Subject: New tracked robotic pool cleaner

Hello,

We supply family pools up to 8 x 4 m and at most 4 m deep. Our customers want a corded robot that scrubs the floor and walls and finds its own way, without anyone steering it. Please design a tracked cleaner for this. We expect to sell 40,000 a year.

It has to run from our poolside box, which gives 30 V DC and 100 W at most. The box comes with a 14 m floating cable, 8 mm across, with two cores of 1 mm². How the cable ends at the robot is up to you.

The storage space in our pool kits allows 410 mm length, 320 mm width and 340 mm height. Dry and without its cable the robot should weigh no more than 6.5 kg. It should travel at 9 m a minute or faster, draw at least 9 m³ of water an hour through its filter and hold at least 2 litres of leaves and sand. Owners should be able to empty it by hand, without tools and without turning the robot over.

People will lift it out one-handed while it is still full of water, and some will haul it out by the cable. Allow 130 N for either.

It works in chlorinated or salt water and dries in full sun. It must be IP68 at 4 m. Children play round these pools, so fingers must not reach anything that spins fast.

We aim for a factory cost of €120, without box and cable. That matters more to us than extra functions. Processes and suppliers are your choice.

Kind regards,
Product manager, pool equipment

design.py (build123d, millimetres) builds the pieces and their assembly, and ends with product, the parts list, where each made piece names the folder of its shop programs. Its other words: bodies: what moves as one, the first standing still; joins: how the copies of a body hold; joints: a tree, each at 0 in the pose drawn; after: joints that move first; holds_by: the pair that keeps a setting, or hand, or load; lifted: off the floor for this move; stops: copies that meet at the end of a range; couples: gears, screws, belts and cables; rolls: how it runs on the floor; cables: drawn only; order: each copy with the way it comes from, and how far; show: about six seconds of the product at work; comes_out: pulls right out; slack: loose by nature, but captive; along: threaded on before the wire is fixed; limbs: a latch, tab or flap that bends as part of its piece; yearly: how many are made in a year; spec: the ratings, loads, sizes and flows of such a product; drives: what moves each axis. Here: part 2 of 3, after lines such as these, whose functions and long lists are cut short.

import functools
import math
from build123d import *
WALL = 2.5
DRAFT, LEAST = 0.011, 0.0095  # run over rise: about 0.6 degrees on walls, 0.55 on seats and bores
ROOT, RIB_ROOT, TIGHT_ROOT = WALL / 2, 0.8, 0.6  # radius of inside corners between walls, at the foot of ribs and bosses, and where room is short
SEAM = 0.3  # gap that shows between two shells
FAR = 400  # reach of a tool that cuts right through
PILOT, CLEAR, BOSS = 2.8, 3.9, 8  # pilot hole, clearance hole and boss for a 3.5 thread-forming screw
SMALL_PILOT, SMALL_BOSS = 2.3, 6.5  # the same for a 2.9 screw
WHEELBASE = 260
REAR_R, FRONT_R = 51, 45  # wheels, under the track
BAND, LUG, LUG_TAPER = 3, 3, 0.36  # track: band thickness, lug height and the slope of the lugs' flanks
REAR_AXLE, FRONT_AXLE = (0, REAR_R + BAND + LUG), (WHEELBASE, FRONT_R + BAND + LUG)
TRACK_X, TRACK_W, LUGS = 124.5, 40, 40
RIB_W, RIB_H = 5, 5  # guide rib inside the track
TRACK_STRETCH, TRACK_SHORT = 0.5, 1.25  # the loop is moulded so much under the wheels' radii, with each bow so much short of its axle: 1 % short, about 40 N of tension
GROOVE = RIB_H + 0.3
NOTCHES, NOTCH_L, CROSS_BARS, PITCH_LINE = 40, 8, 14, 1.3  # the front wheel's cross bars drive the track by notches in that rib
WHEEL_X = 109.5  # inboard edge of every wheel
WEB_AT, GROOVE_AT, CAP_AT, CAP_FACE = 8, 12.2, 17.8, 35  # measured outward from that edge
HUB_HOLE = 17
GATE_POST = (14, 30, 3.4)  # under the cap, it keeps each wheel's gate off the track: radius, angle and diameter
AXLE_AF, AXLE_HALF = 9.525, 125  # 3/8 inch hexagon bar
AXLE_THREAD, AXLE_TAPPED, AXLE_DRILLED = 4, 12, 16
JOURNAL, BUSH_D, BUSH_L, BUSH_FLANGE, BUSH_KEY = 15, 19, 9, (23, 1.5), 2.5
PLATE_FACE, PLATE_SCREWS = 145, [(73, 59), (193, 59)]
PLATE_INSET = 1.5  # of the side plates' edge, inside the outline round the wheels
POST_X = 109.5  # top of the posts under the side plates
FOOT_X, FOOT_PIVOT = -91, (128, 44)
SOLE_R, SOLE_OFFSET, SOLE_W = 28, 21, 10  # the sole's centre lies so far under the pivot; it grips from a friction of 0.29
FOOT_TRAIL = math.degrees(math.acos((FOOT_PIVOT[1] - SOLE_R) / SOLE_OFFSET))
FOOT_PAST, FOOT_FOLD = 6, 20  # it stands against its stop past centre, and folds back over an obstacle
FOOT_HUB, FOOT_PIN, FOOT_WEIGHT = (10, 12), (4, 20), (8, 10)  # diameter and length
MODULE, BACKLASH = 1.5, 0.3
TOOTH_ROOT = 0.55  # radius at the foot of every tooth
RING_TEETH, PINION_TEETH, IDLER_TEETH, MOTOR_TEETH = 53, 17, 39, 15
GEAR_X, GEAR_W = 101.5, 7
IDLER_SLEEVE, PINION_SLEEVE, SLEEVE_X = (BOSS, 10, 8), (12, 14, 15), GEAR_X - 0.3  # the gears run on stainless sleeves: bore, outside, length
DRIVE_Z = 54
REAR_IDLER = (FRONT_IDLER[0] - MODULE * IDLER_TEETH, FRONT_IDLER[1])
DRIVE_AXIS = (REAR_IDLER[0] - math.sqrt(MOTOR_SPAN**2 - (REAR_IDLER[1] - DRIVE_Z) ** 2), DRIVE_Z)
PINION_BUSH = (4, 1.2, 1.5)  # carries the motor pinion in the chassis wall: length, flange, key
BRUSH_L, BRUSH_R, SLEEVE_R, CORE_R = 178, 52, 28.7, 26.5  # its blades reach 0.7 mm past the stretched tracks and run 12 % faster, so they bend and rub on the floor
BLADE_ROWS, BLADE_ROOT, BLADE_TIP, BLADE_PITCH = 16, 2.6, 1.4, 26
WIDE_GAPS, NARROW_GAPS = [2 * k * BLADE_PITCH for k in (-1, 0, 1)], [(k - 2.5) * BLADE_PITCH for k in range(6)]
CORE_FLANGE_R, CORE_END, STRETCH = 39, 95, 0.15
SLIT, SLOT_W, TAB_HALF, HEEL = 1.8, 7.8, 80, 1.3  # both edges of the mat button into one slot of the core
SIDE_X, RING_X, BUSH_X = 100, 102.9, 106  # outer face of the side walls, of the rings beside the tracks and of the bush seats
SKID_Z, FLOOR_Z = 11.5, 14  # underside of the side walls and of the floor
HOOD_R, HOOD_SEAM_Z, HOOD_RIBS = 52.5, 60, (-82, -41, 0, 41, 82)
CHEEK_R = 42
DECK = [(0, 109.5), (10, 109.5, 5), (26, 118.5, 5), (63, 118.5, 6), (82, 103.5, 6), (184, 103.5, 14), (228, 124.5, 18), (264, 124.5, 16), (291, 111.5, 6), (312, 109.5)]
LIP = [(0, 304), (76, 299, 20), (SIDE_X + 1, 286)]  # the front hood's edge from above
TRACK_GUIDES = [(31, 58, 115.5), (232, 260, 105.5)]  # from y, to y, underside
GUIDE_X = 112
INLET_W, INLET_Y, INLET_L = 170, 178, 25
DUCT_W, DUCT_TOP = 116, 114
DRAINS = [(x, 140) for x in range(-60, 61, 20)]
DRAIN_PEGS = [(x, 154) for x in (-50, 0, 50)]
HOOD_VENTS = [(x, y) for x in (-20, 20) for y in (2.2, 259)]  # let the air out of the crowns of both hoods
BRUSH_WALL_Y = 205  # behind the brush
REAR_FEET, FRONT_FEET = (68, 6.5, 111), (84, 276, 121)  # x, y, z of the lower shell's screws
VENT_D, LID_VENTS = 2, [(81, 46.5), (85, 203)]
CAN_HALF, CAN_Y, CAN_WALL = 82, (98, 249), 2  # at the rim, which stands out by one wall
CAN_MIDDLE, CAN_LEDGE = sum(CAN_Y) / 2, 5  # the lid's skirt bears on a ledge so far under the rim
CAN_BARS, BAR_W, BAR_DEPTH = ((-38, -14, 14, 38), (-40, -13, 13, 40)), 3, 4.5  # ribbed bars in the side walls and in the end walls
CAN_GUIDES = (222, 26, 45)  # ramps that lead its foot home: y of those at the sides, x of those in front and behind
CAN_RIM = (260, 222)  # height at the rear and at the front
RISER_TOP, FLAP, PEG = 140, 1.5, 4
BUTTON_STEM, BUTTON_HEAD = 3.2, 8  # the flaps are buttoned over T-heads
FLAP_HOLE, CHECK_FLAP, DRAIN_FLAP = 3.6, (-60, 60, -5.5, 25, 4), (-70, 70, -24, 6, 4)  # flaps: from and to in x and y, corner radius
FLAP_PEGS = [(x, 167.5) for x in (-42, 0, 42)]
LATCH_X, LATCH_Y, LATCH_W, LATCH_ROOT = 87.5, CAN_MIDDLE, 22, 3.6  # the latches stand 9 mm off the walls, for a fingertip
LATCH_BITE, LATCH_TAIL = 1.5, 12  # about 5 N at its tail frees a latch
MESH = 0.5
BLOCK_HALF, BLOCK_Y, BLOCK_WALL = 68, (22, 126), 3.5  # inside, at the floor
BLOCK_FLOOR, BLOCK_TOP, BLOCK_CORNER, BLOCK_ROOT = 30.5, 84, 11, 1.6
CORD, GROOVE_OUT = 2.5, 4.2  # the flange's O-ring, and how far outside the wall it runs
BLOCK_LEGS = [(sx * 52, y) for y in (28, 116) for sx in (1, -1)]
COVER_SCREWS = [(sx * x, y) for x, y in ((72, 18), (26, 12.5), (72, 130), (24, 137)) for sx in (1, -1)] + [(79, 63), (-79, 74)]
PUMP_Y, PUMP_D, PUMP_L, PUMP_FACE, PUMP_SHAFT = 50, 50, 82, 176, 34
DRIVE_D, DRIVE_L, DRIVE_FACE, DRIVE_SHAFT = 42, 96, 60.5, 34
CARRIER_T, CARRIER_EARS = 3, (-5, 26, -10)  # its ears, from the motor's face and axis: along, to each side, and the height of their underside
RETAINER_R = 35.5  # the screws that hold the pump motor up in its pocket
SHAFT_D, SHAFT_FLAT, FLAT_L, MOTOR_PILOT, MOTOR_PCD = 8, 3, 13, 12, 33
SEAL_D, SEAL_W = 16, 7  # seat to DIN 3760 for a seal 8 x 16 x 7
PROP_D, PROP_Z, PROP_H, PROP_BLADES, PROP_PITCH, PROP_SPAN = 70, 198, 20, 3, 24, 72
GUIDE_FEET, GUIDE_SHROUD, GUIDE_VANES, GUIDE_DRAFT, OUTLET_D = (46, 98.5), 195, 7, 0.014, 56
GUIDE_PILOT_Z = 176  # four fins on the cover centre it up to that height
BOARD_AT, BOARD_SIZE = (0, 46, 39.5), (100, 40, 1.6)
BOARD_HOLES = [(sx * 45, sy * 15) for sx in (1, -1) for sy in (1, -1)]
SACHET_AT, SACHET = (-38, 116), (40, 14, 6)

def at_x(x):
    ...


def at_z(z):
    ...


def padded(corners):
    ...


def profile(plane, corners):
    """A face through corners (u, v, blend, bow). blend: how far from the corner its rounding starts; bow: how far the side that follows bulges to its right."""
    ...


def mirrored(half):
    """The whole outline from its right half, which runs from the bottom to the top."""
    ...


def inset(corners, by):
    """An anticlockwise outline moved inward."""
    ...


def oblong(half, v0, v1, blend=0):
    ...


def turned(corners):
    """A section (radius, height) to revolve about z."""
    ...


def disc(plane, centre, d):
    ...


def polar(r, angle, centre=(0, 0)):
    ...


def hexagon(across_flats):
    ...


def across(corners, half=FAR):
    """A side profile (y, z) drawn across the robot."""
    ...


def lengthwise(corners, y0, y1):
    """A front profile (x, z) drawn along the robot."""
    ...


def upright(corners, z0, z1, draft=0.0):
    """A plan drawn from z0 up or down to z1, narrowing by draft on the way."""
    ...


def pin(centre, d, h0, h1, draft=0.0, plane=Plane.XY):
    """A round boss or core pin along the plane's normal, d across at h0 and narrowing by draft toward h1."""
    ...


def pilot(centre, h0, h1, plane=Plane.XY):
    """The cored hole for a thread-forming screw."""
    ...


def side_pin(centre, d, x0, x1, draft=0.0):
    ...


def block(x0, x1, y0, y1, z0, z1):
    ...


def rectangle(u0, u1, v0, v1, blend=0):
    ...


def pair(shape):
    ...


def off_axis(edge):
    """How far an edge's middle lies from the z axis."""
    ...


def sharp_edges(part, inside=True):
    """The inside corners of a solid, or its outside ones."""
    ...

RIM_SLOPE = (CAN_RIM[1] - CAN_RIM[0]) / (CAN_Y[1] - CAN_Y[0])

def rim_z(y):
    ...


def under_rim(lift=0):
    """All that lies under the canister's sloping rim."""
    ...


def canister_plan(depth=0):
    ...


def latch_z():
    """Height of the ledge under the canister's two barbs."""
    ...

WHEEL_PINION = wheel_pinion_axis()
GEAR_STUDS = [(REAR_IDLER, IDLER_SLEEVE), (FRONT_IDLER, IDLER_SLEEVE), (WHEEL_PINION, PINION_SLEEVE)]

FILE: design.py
TUB_PLAN = [(76, 10.6), (SIDE_X - WALL, 80), (SIDE_X - WALL, 251)]
NICHE_Y = 7


def niche(grow=0):
    """Room in the tub's rear wall for two of the motor block's screws."""
    return upright(inset(oblong(34, NICHE_Y, 20), -grow), 126, 68 - grow, LEAST)


def tub(depth=0):
    """The room inside the chassis, open upward."""
    floor = FLOOR_Z + WALL - depth
    with BuildPart() as p:
        add(upright(inset(mirrored(TUB_PLAN), -depth), 126, floor, LEAST))
        add(across([(0, 0), (BRUSH_WALL_Y - 2.8 + depth, 0), (BRUSH_WALL_Y - 2 + depth, 79.3 - depth / 2), (260, 125 - 1.3 * depth), (260, 140), (0, 140)], 150), mode=Mode.INTERSECT)
        add(niche(depth))
    return p.part


def between_cheeks(grow):
    return lengthwise(mirrored([(SIDE_X - 1.95 + grow, -1), (SIDE_X - 3.2 + grow, 130)]), -90, 340)


def underside(depth=0):
    """The room under the rear hood, the floor and the front hood, open downward."""
    top = [(y, z - WALL + depth, min(blend, 7)) for y, z, blend, _ in padded([(330, DECK[-1][1] - 1.7)] + DECK[-2:6:-1])]
    with BuildPart() as p:
        with BuildSketch(Plane.YZ):
            with Locations(REAR_AXLE):
                Circle(HOOD_R - WALL + depth)
            add(profile(Plane.XY, rectangle(-80, 80, 0, REAR_AXLE[1] + 3)))
            add(profile(Plane.XY, [(9.1 + depth, 0), (90, 0), (90, 130), (7.9 + depth, 130)]), mode=Mode.SUBTRACT)
            add(profile(Plane.XY, [(0, 0), (330, 0)] + top + [(253.4 - depth, top[-1][1] - 0.6), (253.2 - depth, 116.4 + depth), (BRUSH_WALL_Y + 0.5 - depth, 78.1 + depth), (BRUSH_WALL_Y - 0.2 - depth, FLOOR_Z + depth), (0, FLOOR_Z + depth)]))
        extrude(amount=SIDE_X, both=True)
        add(between_cheeks(depth), mode=Mode.INTERSECT)
        add(niche(WALL - depth), mode=Mode.SUBTRACT)
    return p.part


def lip_plan(depth=0):
    return inset(mirrored([(150, -90), (150, 262)] + LIP[:0:-1] + [(*LIP[0], 45)]), depth)


def rear_slot():
    """The drain slot along the hood's lower edge."""
    return lengthwise(mirrored([(75, HOOD_SEAM_Z - 6.5), (63, HOOD_SEAM_Z + 6.5, 1.5)]), -80, -44)


def waist(grow=0):
    """The hollows in the side walls beside the tub's narrow rear end."""
    top = [(y, z - 3.1, *rest) for y, z, *rest in DECK[4:1:-1]]
    side = inset([(12.2, -20), (90, -20), (90, top[0][1])] + top + [(12.2, 107.6)], -grow)
    with BuildPart() as p:
        loft([profile(at_x(70), inset(side, 0.4)), profile(at_x(SIDE_X + 1), side)], ruled=True)
        add(upright(inset(mirrored(TUB_PLAN[:1] + [(SIDE_X + 3.7, 100)]), grow - WALL), 126, -21, LEAST), mode=Mode.SUBTRACT)
    return pair(p.part)


def duct(wall=0):
    """The suction duct from the slot in the floor to the canister."""
    with BuildPart() as p:
        ends = ((SKID_Z - (not wall), INLET_W / 2 + 0.7, INLET_L / 2), (DUCT_TOP + (not wall), DUCT_W / 2, INLET_L / 2 - 1.1))
        loft([profile(at_z(z), inset(oblong(half, INLET_Y - length, INLET_Y + length, 5), -wall)) for z, half, length in ends], ruled=True)
    return p.part


def foot_corners(angle):
    """The turning foot's front edge, from its hub to its toe, and its heel, when it is swung forward from upright by angle."""
    centre, hub = polar(SOLE_OFFSET, 270 + angle, FOOT_PIVOT), FOOT_HUB[0] / 2
    return polar(hub, angle + 20, FOOT_PIVOT), polar(SOLE_R, 278 + FOOT_TRAIL + angle, centre), polar(SOLE_R, 262 + angle, centre)


def foot_well(wall=0):
    """The turning foot's room, open downward. Its front edge is the foot's stop, and its rear wall the folded heel's."""
    (hub_y, hub_z), (toe_y, toe_z), _ = foot_corners(FOOT_PAST)
    heel_y, heel_z = foot_corners(-FOOT_TRAIL - FOOT_FOLD)[2]
    front, rear = hub_y + (toe_y - hub_y) * (FLOOR_Z - hub_z) / (toe_z - hub_z), heel_y - LEAST * (heel_z - FLOOR_Z)
    half = FOOT_HUB[1] / 2 + 0.6
    return upright(inset(rectangle(FOOT_X - half, FOOT_X + half, rear, front), -min(wall, 2.2)), FLOOR_Z, FOOT_PIVOT[1] + FOOT_HUB[0] / 2 + 2 + wall, LEAST)


def foot_pin_hole():
    return side_pin(FOOT_PIVOT, FOOT_PIN[0] - 0.04, FOOT_X + 10, -FAR)


def keyway(centre, x, depth):
    """For the key under a bush's flange."""
    y, z = centre
    return block(x - depth - 0.3, x, y, y + BUSH_FLANGE[0] / 2 + 1, z - BUSH_KEY / 2 - 0.15, z + BUSH_KEY / 2 + 0.15)


def side_guides():
    """Ramps that lead the canister's foot home."""
    x, y = CAN_HALF - 3.4, CAN_GUIDES[0]
    ramp = lengthwise([(x - 0.4, 80), (SIDE_X - 1.5, 80), (SIDE_X - 1.5, 114), (94.5, 116), (94, 142), (90, 142), (x, 120)], y - 3, y + 3)
    return pair(ramp & upright(rectangle(60, 120, y - 1.4, y + 1.4), 80, 143, LEAST) & (tub(1) + block(60, 120, y - 5, y + 5, 120, 143)))


def rounded(room, box, radius=ROOT):
    """A room with those of its edges rounded whose middles lie in the box (from and to in y and z): they become the inside corners of the walls round it."""
    y0, y1, z0, z1 = box
    with BuildPart() as p:
        add(room)
        fillet(sharp_edges(p.part, inside=False).filter_by(lambda e: abs((e @ 0.5).X) < SIDE_X + 0.5 and y0 < (e @ 0.5).Y < y1 and z0 < (e @ 0.5).Z < z1), radius)
    return p.part


def make_chassis():
    (ry, rz), (fy, fz) = REAR_AXLE, FRONT_AXLE
    with BuildPart() as rings:
        with BuildSketch(Plane.YZ):
            for centre, r, keep in ((REAR_AXLE, HOOD_R - SEAM, (-90, 12)), (FRONT_AXLE, CHEEK_R, (fy - 8, 330))):
                add((disc(Plane.XY, centre, 2 * r) - disc(Plane.XY, centre, 2 * (r - WALL))) & profile(Plane.XY, rectangle(*keep, SKID_Z, 130)))
        extrude(amount=RING_X, both=True)
        Box(2 * SIDE_X - 1, 2 * FAR, FAR, mode=Mode.SUBTRACT)
        add(block(-FAR, FAR, fy - 10, fy + 10, 0, FLOOR_Z), mode=Mode.SUBTRACT)  # the front ones stop short of a feather edge at the skid
    with BuildPart() as lip:
        add(upright(lip_plan(-1), 104.5, 112))
        add(upright(lip_plan(WALL), 104.5, 112, 0.02), mode=Mode.SUBTRACT)
        add(block(-FAR, FAR, -FAR, 270, 0, FAR), mode=Mode.SUBTRACT)
    with BuildPart() as p:
        with BuildSketch(Plane.YZ):
            add(profile(Plane.XY, [(ry, SKID_Z), (fy, SKID_Z), (286, 80), (277, 98, 7), (288, 104.5), (DECK[-1][0], 104.5)] + DECK[::-1]))
            add(disc(Plane.XY, FRONT_AXLE, 2 * CHEEK_R))
            with Locations(REAR_AXLE):
                Ellipse(HOOD_R + 0.05, HOOD_R)
            add(profile(Plane.XY, rectangle(-90, 330, -9, SKID_Z)), mode=Mode.SUBTRACT)
        extrude(amount=SIDE_X, both=True)
        add(block(-140, 140, 255, 330, 97, 127) - upright(lip_plan(), 128, 0, -LEAST), mode=Mode.SUBTRACT)
        add([seat for axle in AXLES for seat in pair(side_pin(axle, BUSH_D + 5, SIDE_X - 1, BUSH_X, DRAFT))])  # bush seats
        fillet(p.edges(Select.NEW), ROOT)
        add(pair(rounded(waist()[0], (0, 80, FLOOR_Z, 130))), mode=Mode.SUBTRACT)
        add(rings.part)
        # ribs on both hoods
        for x in HOOD_RIBS:
            extrude(profile(at_x(x), [(*polar(HOOD_R - 0.2, 100, REAR_AXLE), 0, 9.6), (*polar(HOOD_R - 0.2, 165, REAR_AXLE), 0, -7)]), amount=0.9, both=True)
        for x in HOOD_RIBS[1:-1]:
            extrude(profile(at_x(x), [(294, 110.4, 0, 2.6), (266, 121.4), (272, 119)]), amount=0.9, both=True)
        # tabs that keep the tracks down
        for y0, y1, z in TRACK_GUIDES:
            tab = lengthwise([(SIDE_X - 1, z), (GUIDE_X + 1, z + 0.2), (GUIDE_X + 1, z + 2.7), (SIDE_X - 1, z + 2.9)], y0 - 1, y1 + 1)
            add(pair(tab & upright([(SIDE_X - 2, y0), (GUIDE_X, y0 + 1, 5), (GUIDE_X, y1 - 1, 5), (SIDE_X - 2, y1)], 90, 130)))
        # posts for the side plates and studs for the gears
        for at in PLATE_SCREWS:
            add(pair(side_pin(at, BOSS, SIDE_X - 5, POST_X, LEAST)))
        for at, (bore, outside, length) in GEAR_STUDS:  # six crush ribs, 0.3 over size, grip each sleeve
            add([side_pin(at, outside + 4, SIDE_X - 1, SLEEVE_X), side_pin(at, bore - 0.1, SLEEVE_X, SLEEVE_X + length, LEAST)])
            add([side_pin(polar(bore / 2 - 0.35, 60 * k, at), 1, SLEEVE_X, SLEEVE_X + length - 1) for k in range(6)])
        add(upright(oblong(45, NICHE_Y - 1.95, NICHE_Y), 108, 121, LEAST))  # shuts the notch in the lower shell against the suction
        # the two big rooms, less the bosses that stand in them
        feet = [pin((sx * x, y), BOSS, z, z - 14, DRAFT) for x, y, z in (REAR_FEET, FRONT_FEET) for sx in (1, -1)]
        add(rounded(underside(), (-HOOD_R, 315, FLOOR_Z + 1, 130)).cut(lip.part), mode=Mode.SUBTRACT)
        add(rounded(rounded(tub(), (0, fy, FLOOR_Z, 124)) - foot_well(WALL), (0, fy, FLOOR_Z, 60), RIB_ROOT), mode=Mode.SUBTRACT)
        add(rear_slot(), mode=Mode.SUBTRACT)
        add(feet + [duct(WALL), upright(oblong(INLET_W / 2 + 3.3, INLET_Y - 15.1, INLET_Y + 15.1, 7), FLOOR_Z + 1, SKID_Z)])
        fillet(sharp_edges(p.part).filter_by(lambda e: abs((e @ 0.5).Z - FLOOR_Z - WALL) < 0.01), ROOT)
        add([pin(at, BOSS + 3.6, FLOOR_Z + 1, FLOOR_Z + WALL + 2) for at in BLOCK_LEGS])
        add(side_guides() + [side_pin(FOOT_PIVOT, BOSS + 1, 1 - SIDE_X, -SIDE_X - 2, DRAFT)])
        corners = [(e, e @ 0.5) for e in sharp_edges(p.part)]
        ramp_roots = [e for e, at in corners if abs(at.Y - CAN_GUIDES[0]) < 3 and 85 < at.Z < 112]
        tab_roots = [e for e, at in corners if abs(abs(at.X) - SIDE_X) < 0.01 and at.Z > TRACK_GUIDES[1][2] - 1 and e.length > 20 and at.Y > TRACK_GUIDES[1][0]]
        fillet(ramp_roots + tab_roots, TIGHT_ROOT)
        add([duct(), rounded(foot_well(), (0, fy, FLOOR_Z + 1, 130)), foot_pin_hole()] + button_windows(DRAIN_PEGS, FLOOR_Z, -1), mode=Mode.SUBTRACT)
        add([flap_button(at, FLOOR_Z, -1) for at in DRAIN_PEGS])
        # holes
        add([pin(at, d, z, FLOOR_Z + 6) for at in BLOCK_LEGS for d, z in ((BOSS + 0.3, FLOOR_Z + WALL), (CLEAR, 0))], mode=Mode.SUBTRACT)
        add([pin(at, 11, 0, FLOOR_Z + 6) for at in DRAINS] + [pin((FOOT_X, FOOT_PIVOT[0] - 15), VENT_D, FOOT_PIVOT[1], FOOT_PIVOT[1] + 15)], mode=Mode.SUBTRACT)
        add([upright(rectangle(x - 6, x + 6, y - 1.3, y + 1.3, 1), 104, 128) for x, y in HOOD_VENTS], mode=Mode.SUBTRACT)
        add([pilot((sx * x, y), z, z - 15) for x, y, z in (REAR_FEET, FRONT_FEET) for sx in (1, -1)], mode=Mode.SUBTRACT)
        for axle in (REAR_AXLE, FRONT_AXLE):
            add(pair(side_pin(axle, BUSH_D, BUSH_X, SIDE_X - 3.1, LEAST)), mode=Mode.SUBTRACT)
            add(pair(keyway(axle, BUSH_X, BUSH_KEY)), mode=Mode.SUBTRACT)
        for at in PLATE_SCREWS:
            add(pair(pilot(at, POST_X, SIDE_X - 1.2, Plane.YZ)), mode=Mode.SUBTRACT)
        add([side_pin(REAR_IDLER, 3, SIDE_X, POST_X + 1, -DRAFT), side_pin(WHEEL_PINION, 6.5, SIDE_X, 130, -DRAFT), side_pin(DRIVE_AXIS, BUSH_D, SIDE_X, SIDE_X - 6, LEAST)], mode=Mode.SUBTRACT)
        add(keyway(DRIVE_AXIS, SIDE_X, PINION_BUSH[2]), mode=Mode.SUBTRACT)
    return p.part


def rear_cover_body(depth=0):
    """A quarter round that runs on under the floor."""
    r, z = HOOD_R - depth, SKID_Z + depth
    with BuildPart() as p:
        with BuildSketch(Plane.YZ):
            with Locations((0, HOOD_SEAM_Z)):
                Ellipse(r, HOOD_SEAM_Z - z)
            add(profile(Plane.XY, rectangle(0, 90, z, 90)))
            add(profile(Plane.XY, rectangle(-90, 35 + depth, 0, HOOD_SEAM_Z - SEAM + 4 * depth)), mode=Mode.INTERSECT)
        extrude(amount=130, both=True)
    return p.part


def make_rear_cover():
    with BuildPart() as p:
        add(rear_cover_body())
        add(between_cheeks(-SEAM), mode=Mode.INTERSECT)
        add(rear_cover_body(WALL), mode=Mode.SUBTRACT)
        # two ribs that end in tabs behind the hood's edge
        for x in (-52, 52):
            rib = across([(-51, 59.5), (-50.3, 50), (-44.4, 36), (-33, 23.5), (-17.5, 15.3), (-3, 12.6), (6, 12.6), (5.5, 18), (-18, 23), (-40, 48), (-43, 71), (-47.6, 71), (-49.4, 59.5)], 2)
            add((rib & lengthwise(mirrored([(1.3, 10), (0.7, 72)]), -60, 20)).moved(Location((x, 0, 0))))
        for x in HOOD_RIBS:  # skids
            extrude(profile(at_x(x), [(-20, 16), (-12, 10.3, 4), (6, 10, 3), (12, 12.5), (-4, 12.8)]), amount=1, both=True)
        add([pin(at, CLEAR, 0, 20) for at in BLOCK_LEGS[:2]], mode=Mode.SUBTRACT)
    return p.part


def flap_button(at, z, way):
    """Stands on the face at z; the flap is stretched over its T-head."""
    (x, y), stem, head = at, BUTTON_STEM / 2, BUTTON_HEAD / 2
    front = mirrored([(stem, -0.5), (stem, FLAP + 0.1), (head, FLAP + 0.1), (head, FLAP + 1.1), (stem, FLAP + 2)])
    return lengthwise([(x + u, z + way * v) for u, v, *_ in front], y - stem, y + stem)


def button_windows(pegs, z, way, over=0.0):
    """Under each head, for the steel that forms it; the flap covers them."""
    stem, head = BUTTON_STEM / 2, BUTTON_HEAD / 2
    return [block(x + sx * stem, x + sx * (head + 0.3), y - stem - 0.2, y + stem + 0.2, z + way * over, z - way * 4) for x, y in pegs for sx in (1, -1)]


def make_turning_foot():
    """Drawn upright, about its pivot."""
    own = lambda point: (point[0] - FOOT_PIVOT[0], point[1] - FOOT_PIVOT[1])
    (hub, toe, heel), centre = map(own, foot_corners(0)), (0, -SOLE_OFFSET)
    with BuildSketch() as web:
        with BuildLine():
            ThreePointArc(heel, polar(SOLE_R, 280, centre), toe)
            Polyline(toe, hub, (-FOOT_HUB[0] / 2 + 0.5, 0), heel)
        make_face()
    with BuildPart() as p:
        extrude(web.sketch, amount=2, both=True)
        for way in (1, -1):
            tread = pin(centre, 2 * SOLE_R, 0, way * SOLE_W / 2, DRAFT) - pin(centre, 2 * SOLE_R - 7, 0, way * SOLE_W / 2, -DRAFT)
            add(tread & extrude(web.sketch, amount=SOLE_W, both=True, mode=Mode.PRIVATE))
            add([pin((0, 0), FOOT_HUB[0], 0, way * FOOT_HUB[1] / 2, DRAFT), pin(weight_at(), FOOT_WEIGHT[0] + 5, 0, way * FOOT_WEIGHT[1] / 2, DRAFT)])
        add([pin((0, 0), FOOT_PIN[0] + 0.4, -9, 9), pin(weight_at(), FOOT_WEIGHT[0] - 0.4, -9, 9)], mode=Mode.SUBTRACT)
    return p.part


def weight_at():
    """A steel slug in the foot keeps its sole on the floor under water."""
    return (4.5, -SOLE_OFFSET - 12)


def flap(size, pegs):
    x0, x1, y0, y1, corner = size
    with BuildPart() as p:
        with BuildSketch():
            with Locations((0, (y0 + y1) / 2)):
                RectangleRounded(x1 - x0, y1 - y0, corner)
            with Locations([(x, 0) for x, y in pegs]):
                Circle(FLAP_HOLE / 2, mode=Mode.SUBTRACT)
        extrude(amount=FLAP)
    return p.part


def make_drain_flap():
    """Lies under the drain holes, held shut by the suction."""
    return flap(DRAIN_FLAP, DRAIN_PEGS)


# ---- Tracks
def bows(short=TRACK_SHORT):
    """The centres of the track's rear and front bow, as moulded, and the direction in which its upper run faces."""
    slope = math.degrees(math.atan2(REAR_R - FRONT_R, WHEELBASE - 2 * short))  # of the line through both; the upper run slopes twice as much
    return (short, REAR_AXLE[1]), (WHEELBASE - short, FRONT_AXLE[1]), 90 - 2 * slope


def loop(plane, grow, short=TRACK_SHORT):
    """The outline round both bows, grown all round."""
    rear_at, front_at, top = bows(short)
    rear = [plane.from_local_coords(polar(REAR_R + grow, a, rear_at)) for a in (top, 180, 270)]
    front = [plane.from_local_coords(polar(FRONT_R + grow, a, front_at)) for a in (270, 0, top)]
    return Face(Wire([Edge.make_three_point_arc(*rear), Edge.make_line(rear[2], front[0]), Edge.make_three_point_arc(*front), Edge.make_line(front[2], rear[0])]))


TRACK_RUN = WHEELBASE - 2 * TRACK_SHORT


def loop_places(grow, count, start):
    """Points evenly spaced round the grown outline, with the outward direction of each; start is measured from under the rear bow's centre."""
    (rear_at, front_at, top), rear, front = bows(), REAR_R + grow, FRONT_R + grow
    front_arc, rear_arc = math.radians(top + 90) * front, math.radians(270 - top) * rear
    length, places = 2 * TRACK_RUN + front_arc + rear_arc, []
    for k in range(count):
        s = (start + k * length / count) % length
        if s < TRACK_RUN:
            places.append(((rear_at[0] + s, rear_at[1] - rear), 270))
        elif s < TRACK_RUN + front_arc:
            a = 270 + math.degrees((s - TRACK_RUN) / front)
            places.append((polar(front, a, front_at), a))
        elif s < 2 * TRACK_RUN + front_arc:
            places.append((polar(s - TRACK_RUN - front_arc, top + 90, polar(front, top, front_at)), top))
        else:
            a = top + math.degrees((s - 2 * TRACK_RUN - front_arc) / rear)
            places.append((polar(rear, a, rear_at), a))
    return places


def fork(w, grow):
    """A lug from above: a stem that parts into two wavy prongs."""
    side = [(2.3 + grow, -w), (2.4 + grow, -9, 8), (8.5 + grow, 7, 9), (8.5 + grow, w), (4.8 - grow, w), (4.6 - grow, 3, 4), (2 - grow, grow - 3, 1.9 - grow)]
    return side + [(-u, *rest) for u, *rest in side[::-1]]


def make_track():
    w = TRACK_W / 2 + 0.5
    with BuildPart() as lug:
        loft([profile(at_z(z), fork(w, (LUG / 2 - z) * LUG_TAPER)) for z in (-1.2, LUG + 0.2)], ruled=True)
    with BuildPart() as tread:
        extrude(loop(Plane.YZ, BAND + LUG), amount=TRACK_W / 2, both=True)
        chamfer(tread.edges().filter_by(lambda e: abs(e.center().X) > 1), 1.6)
    with BuildPart() as p:
        extrude(loop(Plane.YZ, BAND), amount=w, both=True)
        lugs = []
        for k, (at, angle) in enumerate(loop_places(BAND, LUGS, 6.3)):
            along = polar((-1) ** k, angle + 90)
            lugs.append(Plane((0, *at), x_dir=(0, *along), z_dir=(0, *polar(1, angle))).location * lug.part)
        add(lugs)
        add(tread.part, mode=Mode.INTERSECT)
        extrude(loop(Plane.YZ, -TRACK_STRETCH), amount=w, both=True, mode=Mode.SUBTRACT)
        with BuildSketch(Plane.YZ):
            add(loop(Plane.XY, 1) - loop(Plane.XY, -RIB_H))
            with Locations([Location(at, angle) for at, angle in loop_places(PITCH_LINE, NOTCHES, TRACK_RUN + math.pi / 2 * (FRONT_R + PITCH_LINE))]):
                Rectangle(4 * RIB_H, NOTCH_L, mode=Mode.SUBTRACT)
        extrude(amount=RIB_W / 2, both=True)
    return p.part


def plate_body(depth=0):
    """The right side plate as one solid: crowned, and bevelled toward both wheels."""
    face = PLATE_FACE - depth
    with BuildPart() as p:
        loft([loop(at_x(128.5 - depth), -PLATE_INSET - depth + DRAFT * depth, short=0), loop(at_x(PLATE_FACE + 1), -PLATE_INSET - 0.2 - depth, short=0)], ruled=True)
        add(lengthwise([(100, 0), (face - 2.4, 0, 0, 2.4), (face - 2.4, 110), (100, 110)], 0, WHEELBASE), mode=Mode.INTERSECT)
        add(upright([(120, 24 + depth), (150, 24.4 + depth), (150, 240.6 - depth), (120, 241 - depth)], 0, 110), mode=Mode.INTERSECT)
        for axle, r in ((REAR_AXLE, REAR_R), (FRONT_AXLE, FRONT_R)):
            add([side_pin(axle, 2 * (r - 4), face - 7.6 - depth * 0.15, PLATE_FACE + 2, -1.7), side_pin(axle, 2 * (r + 1.2 + depth), 120, PLATE_FACE + 2, -DRAFT)], mode=Mode.SUBTRACT)
    return p.part

def side_plate(keeper):
    with BuildPart() as room:
        add(plate_body(2.2))
        fillet(room.edges().filter_by_position(Axis.X, 128.5, PLATE_FACE), ROOT)
    with BuildPart() as p:
        add(plate_body())
        add(room.part, mode=Mode.SUBTRACT)
        add([side_pin(at, 12.4, PLATE_FACE - 1, POST_X, DRAFT) for at in PLATE_SCREWS + keeper])
        fillet(p.edges(Select.NEW), RIB_ROOT)
        add([side_pin(at, 8.4, PLATE_FACE + 1, POST_X + 3, DRAFT) for at in PLATE_SCREWS], mode=Mode.SUBTRACT)
        add([side_pin(at, CLEAR, POST_X - 1, POST_X + 4) for at in PLATE_SCREWS], mode=Mode.SUBTRACT)
        add([side_pin(at, 8.6, POST_X, PLATE_FACE - 2.2, DRAFT) for at in keeper], mode=Mode.SUBTRACT)
    return p.part


def make_right_plate():
    """A third tube keeps the rear idler on its stud."""
    return side_plate([REAR_IDLER])


def make_left_plate():
    with BuildPart() as p:
        add(mirror(side_plate([]), Plane.YZ, mode=Mode.PRIVATE))
    return p.part


# ---- Wheels, gears and brush. Their own z points outboard.
def teeth(count, plane=Plane.XY, tip=1.0, root=1.25, backlash=BACKLASH, turn=0.0, ring=False):
    """An involute gear's outline, 20 degrees, with a tooth on its x axis. A ring gear's roots are the outline's outer corners."""
    pitch = MODULE * count / 2
    base, outer, inner = pitch * math.cos(math.radians(20)), pitch + tip * MODULE, pitch - root * MODULE
    involute = lambda r: math.tan(math.acos(min(base / r, 1))) - math.acos(min(base / r, 1))
    half = lambda r: math.degrees((math.pi * MODULE - backlash) / 4 / pitch + involute(pitch) - involute(r))
    start = base if base > inner + TOOTH_ROOT else inner
    point = lambda r, a: plane.from_local_coords(polar(r, a + turn))
    edges = []
    for k in range(count):
        a, b = 360 * k / count, 360 * (k + 1) / count
        for way in (-1, 1):
            edges.append(Edge.make_three_point_arc(*[point(r, a + way * half(r)) for r in (start, (start + outer) / 2, outer)]))
            if start > inner:
                edges.append(Edge.make_line(point(inner, a + way * half(start)), point(start, a + way * half(start))))
        edges.append(Edge.make_line(point(outer, a - half(outer)), point(outer, a + half(outer))))
        edges.append(Edge.make_line(point(inner, a + half(start)), point(inner, b - half(start))))
    outline = Face(Wire(edges))
    roots = [v for v in outline.vertices() if math.isclose(v.distance_to(plane.origin), outer if ring else inner, abs_tol=0.01)]
    return outline.fillet_2d(TOOTH_ROOT, roots)


def flatted_bore(end, flats=1):
    """The blind bore that fits a motor shaft with its one or two flats."""
    reach = SHAFT_FLAT + 0.02
    with BuildPart() as p:
        add(pin((0, 0), SHAFT_D + 0.04, end, end - 24, -LEAST))
        lands = upright(rectangle(-reach if flats > 1 else -9, reach, -9, 9), end, end - FLAT_L, -LEAST)
        add(lands + block(-9, 9, -9, 9, end - FLAT_L, end - 25), mode=Mode.INTERSECT)
    return p.part


def wheel(r, ring):
    end, shoulder, web = AXLE_HALF - WHEEL_X, BUSH_X + BUSH_FLANGE[1] + 0.5 - WHEEL_X, WEB_AT + WALL
    inside = MODULE * RING_TEETH / 2 - 2 if ring else r - 2.8
    outline = teeth(RING_TEETH, tip=1.25, root=0.8, backlash=-BACKLASH, ring=True) - disc(Plane.XY, (0, 0), 30)
    with BuildPart() as p:
        section = [(0, shoulder - 10), (JOURNAL / 2 - 0.6, shoulder - 10), (JOURNAL / 2 - 0.1, shoulder - 9.4), (JOURNAL / 2, shoulder), (8.6, shoulder), (8.72, WEB_AT, ROOT)]
        section += [(inside - 0.1, WEB_AT, 0 if ring else ROOT), (inside, 0), (r - 0.14, 0), (r, GROOVE_AT), (r - GROOVE, GROOVE_AT), (r - GROOVE - 0.1, CAP_AT + 2.5), (r - GROOVE - 0.6, CAP_AT + 3), (r - GROOVE - 2, CAP_AT + 3)]
        section += [(r - GROOVE - 2.12, web), (7.9, web), (7.8, end + WALL), (0, end + WALL)]
        revolve(turned(section), Axis.Z)
        with BuildSketch(at_z(web)):
            with PolarLocations((r - GROOVE + 6) / 2, 6):
                Rectangle(r - GROOVE - 8, 1.6)
        extrude(amount=3)
        if ring:
            bar = upright(rectangle(r - GROOVE - 0.6, r - 0.6, -2.2, 2.2), GROOVE_AT - 0.5, CAP_AT - 0.3, DRAFT)
            add([bar.rotate(Axis.Z, 360 * k / CROSS_BARS) for k in range(CROSS_BARS)])
        outboard_corners = sharp_edges(p.part).filter_by_position(Axis.Z, WEB_AT + 1, CAP_AT)
        fillet([e for e in outboard_corners if off_axis(e) < r - GROOVE + 0.1 and (off_axis(e) < r - GROOVE - 1 or e.length > 6)], RIB_ROOT)
        add(pin(polar(*GATE_POST[:2]), GATE_POST[2], web - 1, CAP_AT + 3, DRAFT))
        fillet(p.edges(Select.NEW), RIB_ROOT)
        if ring:
            extrude(outline, amount=WEB_AT, dir=(0, 0, 1), mode=Mode.SUBTRACT)
            add([pin(polar(r - 3, 360 * k / CROSS_BARS), 2.2, CAP_AT, web, DRAFT) for k in range(CROSS_BARS)], mode=Mode.SUBTRACT)
        else:
            with BuildSketch(at_z(WEB_AT)):
                with PolarLocations(r * 0.53, 6, start_angle=30):
                    Circle(r * 0.17)
            extrude(amount=WALL, mode=Mode.SUBTRACT)
        add(upright(hexagon(AXLE_AF + 0.04), end, end - 30, -LEAST), mode=Mode.SUBTRACT)
        add(pin((0, 0), 13, shoulder - 10, shoulder - 8.4, 1), mode=Mode.SUBTRACT)
        add(pin((0, 0), 4.5, end - 1, end + 4), mode=Mode.SUBTRACT)
    return p.part


def make_rear_wheel():
    return wheel(REAR_R, ring=False)


def make_front_wheel():
    """With ring teeth for the drive and cross bars for the track."""
    return wheel(FRONT_R, ring=True)


def cap_section(r, depth):
    """The outside of a wheel's dished face, or a line at some depth under it."""
    floor = AXLE_HALF - WHEEL_X + 2 * WALL
    face = [(r, CAP_AT - 9), (r - 0.25, CAP_FACE - 1.5, 2), (r - 8, CAP_FACE + 1.2, 5), (0.4 * r, CAP_FACE - 5, 4), (HUB_HOLE / 2 + 0.1, CAP_FACE - 2, 1.2), (HUB_HOLE / 2 - 0.1, floor), (-1, floor), (-1, CAP_AT - 9)]
    return inset(face, depth)[1:6]


def wheel_cap(r):
    outside, inside = cap_section(r, 0), cap_section(r, WALL)
    with BuildPart() as p:
        revolve(turned([(r, CAP_AT)] + outside + [(2.25, outside[-1][1]), (2.25, inside[-1][1])] + inside[::-1] + [(r - WALL - 0.1, CAP_AT)]), Axis.Z)
        # ribs that centre it on the wheel
        rib = lengthwise([(r - 2, CAP_AT + 0.3), (r - GROOVE + 0.6, CAP_AT + 0.3), (r - GROOVE + 0.05, CAP_AT + 1), (r - GROOVE - 0.1, CAP_FACE - 2), (r - 2, CAP_FACE - 3)], -2, 2)
        rib &= upright(rectangle(0, r, -0.75, 0.75), CAP_FACE, CAP_AT, LEAST)
        add([rib.rotate(Axis.Z, 30 * k) for k in range(12)])
        add(pin((HUB_HOLE / 2, 0), 3, inside[-1][1] + 1, CAP_AT))  # pad for the gate, which it keeps off the track
    return p.part


def make_rear_cap():
    return wheel_cap(REAR_R)


def make_front_cap():
    return wheel_cap(FRONT_R)


def make_axle():
    with BuildPart() as p:
        extrude(profile(Plane.XY, hexagon(AXLE_AF)), amount=AXLE_HALF, both=True)
        r, end = AXLE_AF / 2 - 0.3, AXLE_HALF
        revolve(turned([(0, -end), (r, -end), (r + 2, 2 - end), (r + 2, end - 2), (r, end), (0, end)]), Axis.Z, mode=Mode.INTERSECT)
        core = AXLE_THREAD - 0.7
        hole = [(0, 0), (AXLE_THREAD / 2, 0), (AXLE_THREAD / 2, AXLE_TAPPED), (core / 2, AXLE_TAPPED), (core / 2, AXLE_DRILLED), (0, AXLE_DRILLED + 0.3 * core)]
        for way in (1, -1):
            revolve(turned([(u, way * (end - v)) for u, v in hole]), Axis.Z, mode=Mode.SUBTRACT)
    return p.part


def bush(length, thick, key):
    """Water-lubricated, keyed to its seat and shut in by what turns in it."""
    bore, outside, flange = JOURNAL / 2 + 0.15, BUSH_D / 2 + 0.04, BUSH_FLANGE[0] / 2
    taper = DRAFT * length
    with BuildPart() as p:
        revolve(turned([(bore - taper, -length), (outside - 0.5, -length), (outside - 0.8 * taper, 0.8 - length), (outside, 0), (flange, 0), (flange, thick), (bore + 0.4, thick), (bore, thick - 0.4)]), Axis.Z)
        add(block(outside - 1, flange - 0.3, -BUSH_KEY / 2, BUSH_KEY / 2, -key, 0.5))
    return p.part


def make_bush():
    return bush(BUSH_L, BUSH_FLANGE[1], BUSH_KEY)


def make_pinion_bush():
    return bush(*PINION_BUSH)


def make_idler():
    bore = IDLER_SLEEVE[1] + 0.3
    rim, hub = MODULE * IDLER_TEETH / 2 - 4.6, IDLER_SLEEVE[1] / 2 + 2.6
    with BuildPart() as p:
        extrude(teeth(IDLER_TEETH), amount=GEAR_W, dir=(0, 0, 1))
        for z, way in ((0, 1), (GEAR_W, -1)):
            revolve(turned([(hub - 0.1, z), (rim + 0.1, z), (rim, z + way * 2.3), (hub, z + way * 2.3)]), Axis.Z, mode=Mode.SUBTRACT)
        add(pin((0, 0), 2 * hub - 1, GEAR_W - 1, POST_X - GEAR_X - 0.3))
        add([pin((0, 0), bore, -1, 10), pin((0, 0), bore + 1, 0, 0.6, 1)], mode=Mode.SUBTRACT)
        add([pin(polar((rim + hub) / 2, 72 * k), 9, -1, 10) for k in range(5)], mode=Mode.SUBTRACT)
    return p.part


WHEEL_PINION_L = WHEEL_X + WEB_AT - GEAR_X - 1.1


def make_wheel_pinion():
    with BuildPart() as p:
        extrude(teeth(PINION_TEETH), amount=WHEEL_PINION_L, dir=(0, 0, 1))
        add([pin((0, 0), PINION_SLEEVE[1] + 0.3, -1, 20), pin((0, 0), PINION_SLEEVE[1] + 1.3, 0, 0.6, 1)], mode=Mode.SUBTRACT)
    return p.part


SHAFT_END = DRIVE_FACE + DRIVE_SHAFT - GEAR_X  # the drive shaft's end, seen from the motor pinion


def make_motor_pinion():
    """Its hub runs in a bush of the chassis wall, which takes the tooth load, and is driven by the shaft's two flats."""
    with BuildPart() as p:
        extrude(teeth(MOTOR_TEETH), amount=GEAR_W, dir=(0, 0, 1))
        add(pin((0, 0), JOURNAL + 0.05, 0, SHAFT_END - FLAT_L, LEAST))
        chamfer(p.edges().sort_by(Axis.Z)[0], 0.6)
        add([pin((0, 0), 12, GEAR_W, WALL, DRAFT), pin((0, 0), 8, GEAR_W, SHAFT_END + WALL, DRAFT), pin((0, 0), 3.4, -20, 0)], mode=Mode.SUBTRACT)
        add(flatted_bore(SHAFT_END, 2), mode=Mode.SUBTRACT)
    return p.part


def core_r(z):
    """The brush core's radius, which tapers toward the middle."""
    return CORE_R - (BRUSH_L / 2 - abs(z)) * LEAST


def make_brush_core():
    """One of two halves that meet on the front axle."""
    end, r = BRUSH_L / 2 + 0.5, CORE_FLANGE_R
    with BuildPart() as p:
        section = [(core_r(0) - 1.8, 0.3), (core_r(0) - 0.5, 0.3), (core_r(2), 2), (core_r(end), end), (r, end), (r - 0.1, CORE_END), (r - 2.2, CORE_END), (r - 2.3, end + WALL)]
        section += [(7.7, end + WALL), (7.6, SIDE_X - 3.4), (0, SIDE_X - 3.4), (0, end - 16), (7.5, end - 16), (7.7, end), (core_r(0) - 2.66, end)]
        revolve(turned(section), Axis.Z)
        add(upright(hexagon(AXLE_AF + 0.08), SIDE_X, end - 20, -LEAST), mode=Mode.SUBTRACT)
        add(upright(rectangle(-40, -15, -SLOT_W / 2, SLOT_W / 2), 0, TAB_HALF + 1, LEAST), mode=Mode.SUBTRACT)  # slot for the mat's tabs
        add([pin(polar(CORE_R - 6, 30 + 60 * k), 5, end - 1, end + WALL + 1) for k in range(6)], mode=Mode.SUBTRACT)  # the air leaves through these
    return p.part


def blade_row(gaps, root_gap):
    """One row of blades on the x axis, parted at gaps."""
    end, r0 = BRUSH_L / 2, SLEEVE_R - 1
    comb = [(r0, -end), (BRUSH_R, -end, 1)]
    for z in gaps:
        comb += [(BRUSH_R, z - 3.6, 1), (r0 + 0.5, z - root_gap / 2), (r0 + 0.5, z + root_gap / 2), (BRUSH_R, z + 3.6, 1)]
    with BuildPart() as p:
        extrude(profile(Plane.XZ, [c[:2] for c in comb] + [(BRUSH_R, end), (r0, end)]), amount=2, both=True)
        extrude(profile(Plane.XY, [(r0, -BLADE_ROOT / 2), (BRUSH_R, -BLADE_TIP / 2), (BRUSH_R, BLADE_TIP / 2), (r0, BLADE_ROOT / 2)]), amount=end, both=True, mode=Mode.INTERSECT)
    return p.part


def tab_section(z):
    """A tab with the heel that catches under the core's wall."""
    back, under = SLOT_W / 2 - abs(z) * LEAST - 0.05, core_r(0) - 3.3
    return profile(at_z(z), [(-CORE_R - 0.5, SLIT / 2), (-CORE_R - 0.5, back), (-under, back), (-under, back + HEEL), (0.5 - under, back + HEEL), (2 - under, back - 0.5), (2 - under, SLIT / 2)])


def brush_holes():
    """Drain holes between every second pair of rows; each lies along the draw of its quarter of the mould."""
    holes = []
    for k in range(1, BLADE_ROWS, 2):
        angle = 360 * k / BLADE_ROWS
        draw = Plane(origin=(*polar(CORE_R, angle), 0), x_dir=(0, 0, 1), z_dir=(*polar(1, 90 * round(angle / 90)), 0))
        holes += [pin((z, 0), 3, -2, 4, plane=draw) for z in (NARROW_GAPS if k % 4 == 3 else [j * BLADE_PITCH for j in (-2, -1, 1, 2)])]
    return holes


def make_brush():
    end, step = BRUSH_L / 2, 360 / BLADE_ROWS
    rows = blade_row(WIDE_GAPS, 5), blade_row(NARROW_GAPS, 3)
    with BuildPart() as tab:
        loft([tab_section(z) for z in (-TAB_HALF, 0, TAB_HALF)], ruled=True)
    with BuildPart() as p:
        revolve(turned([(core_r(end) - STRETCH, -end), (SLEEVE_R, -end), (SLEEVE_R, end), (core_r(end) - STRETCH, end), (core_r(0) - STRETCH, 0)]), Axis.Z)
        add([rows[k % 2].rotate(Axis.Z, (k + 0.5) * step) for k in range(BLADE_ROWS)])
        add(block(-FAR, 0, -SLIT / 2, SLIT / 2, -FAR, FAR), mode=Mode.SUBTRACT)
        add([tab.part, tab.part.mirror(Plane.XZ)])
        add(brush_holes(), mode=Mode.SUBTRACT)
    return p.part


# ---- Filter canister
CAN_DRAFT = 0.015


def canister_body(depth=0):
    return upright(canister_plan(CAN_WALL + depth), CAN_RIM[0] + 2, DUCT_TOP + depth, CAN_DRAFT)


def rim_loft(rows):
    """A body that slopes with the rim, through rows of its depth inside the canister's plan and its drop under the rim."""
    stretch = math.hypot(1, RIM_SLOPE)
    with BuildPart() as p:
        planes = [Plane((0, 0, rim_z(0) - drop), x_dir=(1, 0, 0), z_dir=(0, -RIM_SLOPE, 1)) for _, drop in rows]
        loft([profile(plane, [(x, y * stretch, *rest) for x, y, *rest in canister_plan(depth)]) for plane, (depth, _) in zip(planes, rows)], ruled=True)
    return p.part


def skirt_seat():
    return rim_loft([(CAN_WALL - 0.1, -1), (CAN_WALL + 0.3, 0.8), (CAN_WALL + 0.4, CAN_LEDGE)])


def riser(depth=0):
    """The inlet's mouth that stands in the canister's floor."""
    return upright(inset(oblong(DUCT_W / 2 + 3, INLET_Y - 15, INLET_Y + 15, 5), depth), DUCT_TOP - bool(depth), RISER_TOP - depth, 0.02)


def wall_plane(side, depth):
    """A plane in the canister's right, front, left or rear wall (0 to 3); its x runs along the wall from the middle, its y up from the floor."""
    out = Vector(*polar(1, 90 * side))
    reach = (CAN_HALF, (CAN_Y[1] - CAN_Y[0]) / 2)[side % 2] - CAN_WALL - depth - CAN_DRAFT * (CAN_RIM[0] + 2 - DUCT_TOP)
    return Plane(Vector(0, CAN_MIDDLE, DUCT_TOP) + out * reach, x_dir=Vector(0, 0, 1).cross(out), z_dir=out - Vector(0, 0, CAN_DRAFT))


def rim_height(side, along):
    """Of the rim over the floor, at a place along a wall."""
    return rim_z((CAN_MIDDLE + along, CAN_Y[1], CAN_MIDDLE - along, CAN_Y[0])[side]) - DUCT_TOP


def window(side):
    """The outline of the screened part of a wall."""
    half = (61, 68)[side % 2]
    return [(half, 6), (half, rim_height(side, half) - 12), (-half, rim_height(side, -half) - 12), (-half, 6)]


def bar_rib(side, along):
    """Stiffens a bar against a clogged mesh; its ramp centres the canister in the deck's opening."""
    top = rim_height(side, along) - 1.5
    rows = ((0.5, BAR_W / 2, 1, top), (-BAR_DEPTH, BAR_W / 2 - 0.2, 19, top - 3))
    with BuildPart() as p:
        loft([profile(wall_plane(side, depth), rectangle(along - half, along + half, low, high)) for depth, half, low, high in rows], ruled=True)
    return p.part


def funnel():
    """Gussets round the collar, which catch the duct's rim from 6 mm aside."""
    def gusset(reach):
        side = [(reach + 1, DUCT_TOP + 1), (reach + 0.5, DUCT_TOP - 4), (reach + 7.5, DUCT_TOP - 14), (reach + 9.5, DUCT_TOP - 14), (reach + 9.9, DUCT_TOP + 1)]
        return lengthwise(side, -3, 3) & upright(rectangle(0, 90, -1, 1), DUCT_TOP + 1, DUCT_TOP - 15, LEAST)

    ends = [Location((0, INLET_Y + y, 0), (0, 0, turn)) * gusset(DUCT_W / 2 + 4) for y in (-6, 6) for turn in (0, 180)]
    return ends + [Location((x, INLET_Y, 0), (0, 0, turn)) * gusset(14.3) for x in (-52, -26, 26, 52) for turn in (90, 270)]


def barb():
    """A shelf on two gussets, which reaches out into the right latch's window."""
    z, wall = latch_z(), CAN_HALF - CAN_WALL - 1.5
    tip = LATCH_X + LEAST * (290 - z) + LATCH_BITE
    side = [(wall, z - 0.1), (tip, z), (tip, z + 0.6), (tip - 3.4, z + 6.5), (wall + 2, z + 8), (wall + 2, z + 2.5), (wall, z + 2.5)]
    with BuildPart() as p:
        loft([profile(at_x(x), oblong(half, z - 1, z + 9)) for x, half in ((wall, 6.1), (tip, 5.9))], ruled=True)
        loft([profile(at_x(x), oblong(half, z + low, z + 10)) for x, half, low in ((wall, 3.9, 2.1), (tip, 4.1, 1.9))], ruled=True, mode=Mode.SUBTRACT)
        add(lengthwise(side, -9, 9), mode=Mode.INTERSECT)
    return p.part.moved(Location((0, LATCH_Y, 0)))


def make_canister():
    with BuildPart() as p:
        add(canister_body())
        add(rim_loft([(0.3, -2), (0.3, CAN_LEDGE + 0.5), (CAN_WALL + 1.2, CAN_LEDGE + 5)]))
        add(canister_body(CAN_WALL), mode=Mode.SUBTRACT)
        add(under_rim(), mode=Mode.INTERSECT)
        add([riser()] + funnel())
        add(upright(oblong(DUCT_W / 2 + 6.5, INLET_Y - 16.6, INLET_Y + 16.6, 6), DUCT_TOP, DUCT_TOP - 4, 0.02))  # collar round the duct
        add(upright(oblong(DUCT_W / 2 + 4, INLET_Y - 14.3, INLET_Y + 14.3, 4), DUCT_TOP, DUCT_TOP - 5, -0.1), mode=Mode.SUBTRACT)
        add(upright(oblong(DUCT_W / 2 + 1, INLET_Y - 13, INLET_Y + 13, 4), DUCT_TOP, RISER_TOP - CAN_WALL, 0.02), mode=Mode.SUBTRACT)
        add(upright(oblong(DUCT_W / 2 - 3, INLET_Y - 7, INLET_Y + 11.5, 3), DUCT_TOP, RISER_TOP + 1), mode=Mode.SUBTRACT)
        add(button_windows(FLAP_PEGS, RISER_TOP, 1), mode=Mode.SUBTRACT)
        add([flap_button(at, RISER_TOP, 1) for at in FLAP_PEGS])
        for side in range(4):
            plane = wall_plane(side, CAN_WALL + 1)
            with BuildSketch(plane, mode=Mode.PRIVATE) as panes:
                add(profile(Plane.XY, [(*c, 4) for c in window(side)]))
                with Locations([(along, 0) for along in CAN_BARS[side % 2]]):
                    Rectangle(BAR_W + 0.1, FAR, mode=Mode.SUBTRACT)
            extrude(panes.sketch, amount=CAN_WALL + 2, dir=plane.z_dir, mode=Mode.SUBTRACT)
            add([bar_rib(side, along) for along in CAN_BARS[side % 2]])
        add(pair(barb()))
        add(skirt_seat(), mode=Mode.SUBTRACT)
    return p.part


def screen_outline(side):
    return inset(window(side), -3.5)


def screen(side):
    with BuildPart() as p:
        extrude(profile(Plane.XY, screen_outline(side)), amount=MESH, dir=(0, 0, 1))
    return p.part


def make_side_screen():
    return screen(0)


def make_front_screen():
    return screen(1)


def make_rear_screen():
    return screen(3)


def make_check_flap():
    """Lifts with the flow and keeps the debris in when the pump stops."""
    return flap(CHECK_FLAP, FLAP_PEGS)


# ---- Motor block
PUMP_AXIS = (0, PUMP_Y)
MOTOR_SCREWS = [polar(MOTOR_PCD / 2, 90 + 120 * k) for k in range(3)]
DRIVE_PLANE = Plane((BLOCK_HALF, *DRIVE_AXIS), x_dir=(0, 1, 0), z_dir=(1, 0, 0))  # in the housing's right wall
CARRIER_PLANE = DRIVE_PLANE.offset(DRIVE_FACE - BLOCK_HALF)
PUMP_PLANE = Plane((*PUMP_AXIS, PUMP_FACE))
MOTOR_WALL = 4.2
CARRIER_SCREWS = [(DRIVE_FACE + CARRIER_EARS[0], DRIVE_AXIS[0] + way * CARRIER_EARS[1]) for way in (1, -1)]
RETAINER_SCREWS = [polar(RETAINER_R, 90 + 120 * k, PUMP_AXIS) for k in range(3)]


def block_face(z, grow):
    with BuildSketch(at_z(z)) as s:
        with Locations((0, sum(BLOCK_Y) / 2)):
            RectangleRounded(2 * (BLOCK_HALF + grow), BLOCK_Y[1] - BLOCK_Y[0] + 2 * grow, BLOCK_CORNER + grow)
    return s.sketch.face()


def block_solid(grow, z0, z1, draft=0.0):
    with BuildPart() as p:
        loft([block_face(z0, grow), block_face(z1, grow + draft * (z1 - z0))], ruled=True)
    return p.part


def flange(z0, z1):
    """From the joint face at z0."""
    with BuildPart() as p:
        loft([block_face(z0, GROOVE_OUT + 3.6), block_face(z1, GROOVE_OUT + 3.5)], ruled=True)
        add([pin(at, BOSS + 1, z0, z1, 2 * DRAFT) for at in COVER_SCREWS])
    return p.part


def motor_bores(plane):
    """The bores for a motor's pilot and its shaft seal; no screw passes through the block's wall."""
    mouth = MOTOR_WALL + SEAL_W
    return [pin((0, 0), d, h0, h1, draft, plane) for d, h0, h1, draft in ((MOTOR_PILOT + 0.1, -1, mouth, -LEAST), (SEAL_D - 0.1, MOTOR_WALL, mouth + 1, -LEAST), (SEAL_D - 0.2, mouth - 0.1, mouth + 1, -1))]


def seal_boss(plane):
    return pin((0, 0), SEAL_D + 7, MOTOR_WALL - 1, MOTOR_WALL + SEAL_W + 0.5, DRAFT, plane)


def housing_room():
    with BuildPart() as p:
        add(block_solid(0, BLOCK_FLOOR, BLOCK_TOP + 1, LEAST))
        fillet(p.edges().group_by(Axis.Z)[0], BLOCK_ROOT)
    return p.part


def ear_holes():
    along, aside, low = CARRIER_EARS
    return [pin((way * aside, along), CLEAR, -low - WALL - 1, 60, plane=Plane.XZ) for way in (1, -1)]


def make_motor_carrier():
    """Screwed to the traction motor's face and down on to two posts. Its spigot centres the motor on the seal, and three ribs square it to the drafted wall."""
    (along, aside, low), reach, r = CARRIER_EARS, BLOCK_HALF - DRIVE_FACE, DRIVE_D / 2 + 1
    wall, pilot_r = reach + (DRIVE_Z - BLOCK_FLOOR) * LEAST, MOTOR_PILOT / 2
    with BuildPart() as p:
        add([upright(rectangle(pilot_r + 1, r - 1, -1.1, 1.1), 1, wall + 1, LEAST).rotate(Axis.Z, 30 + 120 * k) for k in range(3)])
        split(bisect_by=Plane((0, 0, wall), z_dir=(0, -LEAST, 1)), keep=Keep.BOTTOM)
        section = [(pilot_r + 0.1, 0), (r, 0), (r - 0.1, CARRIER_T), (pilot_r + 1.7, CARRIER_T), (pilot_r + 1.6, reach), (pilot_r, reach), (pilot_r, reach + 2), (pilot_r - 0.4, reach + 2.4)]
        revolve(turned(section + [(4.4, reach + 2.4), (4.5, 2.1), (pilot_r + 0.05, 2.1)]), Axis.Z)
        for way in (1, -1):
            add(upright(rectangle(way * 15, way * (aside + 4), low, low + 12), 0, CARRIER_T, DRAFT))
            add(upright(rectangle(way * (aside - 5.5), way * (aside + 4), low, low + WALL + 0.1), 0, along - 5, LEAST))
        add([pin(at, 4.3, -1, 6, -LEAST) for at in MOTOR_SCREWS] + ear_holes(), mode=Mode.SUBTRACT)
    return p.part


def make_motor_retainer():
    """Centres the pump motor's rear end in its pocket and holds it up there."""
    rear, r, bore = PUMP_FACE - PUMP_L, PUMP_D / 2 + 0.8, PUMP_D / 2 - 0.4
    section = [(r - 2.4, BLOCK_TOP - WALL), (r + 0.14, BLOCK_TOP - WALL), (r - 0.05, rear + 3.6), (r - 0.3, rear + 4), (bore + 0.3, rear + 4), (bore + 0.05, rear + 3.5)]
    with BuildPart() as p:
        revolve(turned(section + [(bore, rear), (r - 6, rear), (r - 6, rear - 2.2), (r - 2.55, rear - 2.2)]), Axis.Z)
        add([upright(rectangle(r - 1.6, RETAINER_R + 4.5, -6, 6, 2), BLOCK_TOP - WALL, BLOCK_TOP, 2 * DRAFT).rotate(Axis.Z, 90 + 120 * k) for k in range(3)])
        add([pin((x, y - PUMP_Y), CLEAR, BLOCK_TOP - 4, BLOCK_TOP + 1) for x, y in RETAINER_SCREWS], mode=Mode.SUBTRACT)
    return p.part


def sachet_plan(grow=0):
    return inset(oblong(SACHET[0] / 2, -SACHET[1] / 2, SACHET[1] / 2, 4), -grow)


def make_motor_housing():
    bottom, (drive_y, drive_z) = BLOCK_FLOOR - BLOCK_WALL, DRIVE_AXIS
    with BuildPart() as p:
        add(block_solid(BLOCK_WALL, bottom, BLOCK_TOP, LEAST))
        fillet(p.edges().group_by(Axis.Z)[0], BLOCK_ROOT + BLOCK_WALL)
        add([flange(BLOCK_TOP, BLOCK_TOP - 4), seal_boss(DRIVE_PLANE)])
        fillet(sharp_edges(p.part).filter_by_position(Axis.Z, bottom, BLOCK_TOP - 3.9), BLOCK_ROOT)
        add([pin(at, BOSS, BLOCK_TOP - 4, BLOCK_TOP - 12, DRAFT) for at in COVER_SCREWS])
        add([pin(at, BOSS + 0.1, bottom, FLOOR_Z + WALL, DRAFT) for at in BLOCK_LEGS])
        add(housing_room(), mode=Mode.SUBTRACT)
        # posts for the traction motor's carrier, a cradle under its rear end, and the seat for its seal
        add([pin(at, BOSS, BLOCK_FLOOR - 1, DRIVE_Z + CARRIER_EARS[2], DRAFT) for at in CARRIER_SCREWS])
        add([pilot(at, DRIVE_Z + CARRIER_EARS[2], BLOCK_FLOOR) for at in CARRIER_SCREWS], mode=Mode.SUBTRACT)
        add(upright(rectangle(-11.2, -8.8, drive_y - 17, drive_y + 17), BLOCK_FLOOR - 1, drive_z - 12, DRAFT) - side_pin(DRIVE_AXIS, DRIVE_D + 0.4, -20, 0))
        add(motor_bores(DRIVE_PLANE), mode=Mode.SUBTRACT)
        rim = upright(sachet_plan(1.8), -1, 5, DRAFT) - upright(sachet_plan(-0.2), -1, 5, -DRAFT)  # holds the desiccant
        add(rim.moved(Location((*SACHET_AT, BLOCK_FLOOR))))
        posts = [(BOARD_AT[0] + x, BOARD_AT[1] + y) for x, y in BOARD_HOLES]
        add([pin(at, SMALL_BOSS, BLOCK_FLOOR - 1, BOARD_AT[2], DRAFT) for at in posts])
        add([pin(at, SMALL_PILOT, BOARD_AT[2], BLOCK_FLOOR - 0.5, LEAST) for at in posts], mode=Mode.SUBTRACT)
        add(block_solid(GROOVE_OUT + 1.6, BLOCK_TOP - 2, BLOCK_TOP) - block_solid(GROOVE_OUT - 1.6, BLOCK_TOP - 2, BLOCK_TOP), mode=Mode.SUBTRACT)
        add([pilot(at, BLOCK_TOP, BLOCK_TOP - 13) for at in COVER_SCREWS] + [pilot(at, FLOOR_Z + WALL, bottom + 1) for at in BLOCK_LEGS], mode=Mode.SUBTRACT)
    return p.part


def tower(wall=0):
    """The pump motor's pocket in the cover."""
    return pin(PUMP_AXIS, PUMP_D + 0.8 + 2 * wall, PUMP_FACE + wall * MOTOR_WALL / BLOCK_WALL, BLOCK_TOP, -LEAST)


def guide_bore(z):
    """The flow guide's inner radius, up to the vanes."""
    return PROP_D / 2 + 1 + GUIDE_DRAFT * (PROP_Z + PROP_H - z)


def guide_fin():
    low, high = BLOCK_TOP + 1, GUIDE_PILOT_Z
    side = [(PUMP_D / 2 + 2, low), (guide_bore(low) - 0.1, low), (guide_bore(high) - 0.1, high), (PUMP_D / 2 + 2, high + 4)]
    return lengthwise(side, -3, 3) & upright(rectangle(0, 60, -1.6, 1.6), low, high + 5, LEAST)


def rear_guides():
    """Ramps that lead the canister's foot home."""
    x, y = CAN_GUIDES[2], CAN_Y[0] + 3.4
    ramp = across([(PUMP_Y + 34, BLOCK_TOP + 1), (y + 0.4, BLOCK_TOP + 1), (y, 120), (PUMP_Y + 37.5, 155), (PUMP_Y + 35, 155)])
    return pair(ramp & upright(rectangle(x - 1.6, x + 1.6, 70, 120), BLOCK_TOP + 1, 156, LEAST))
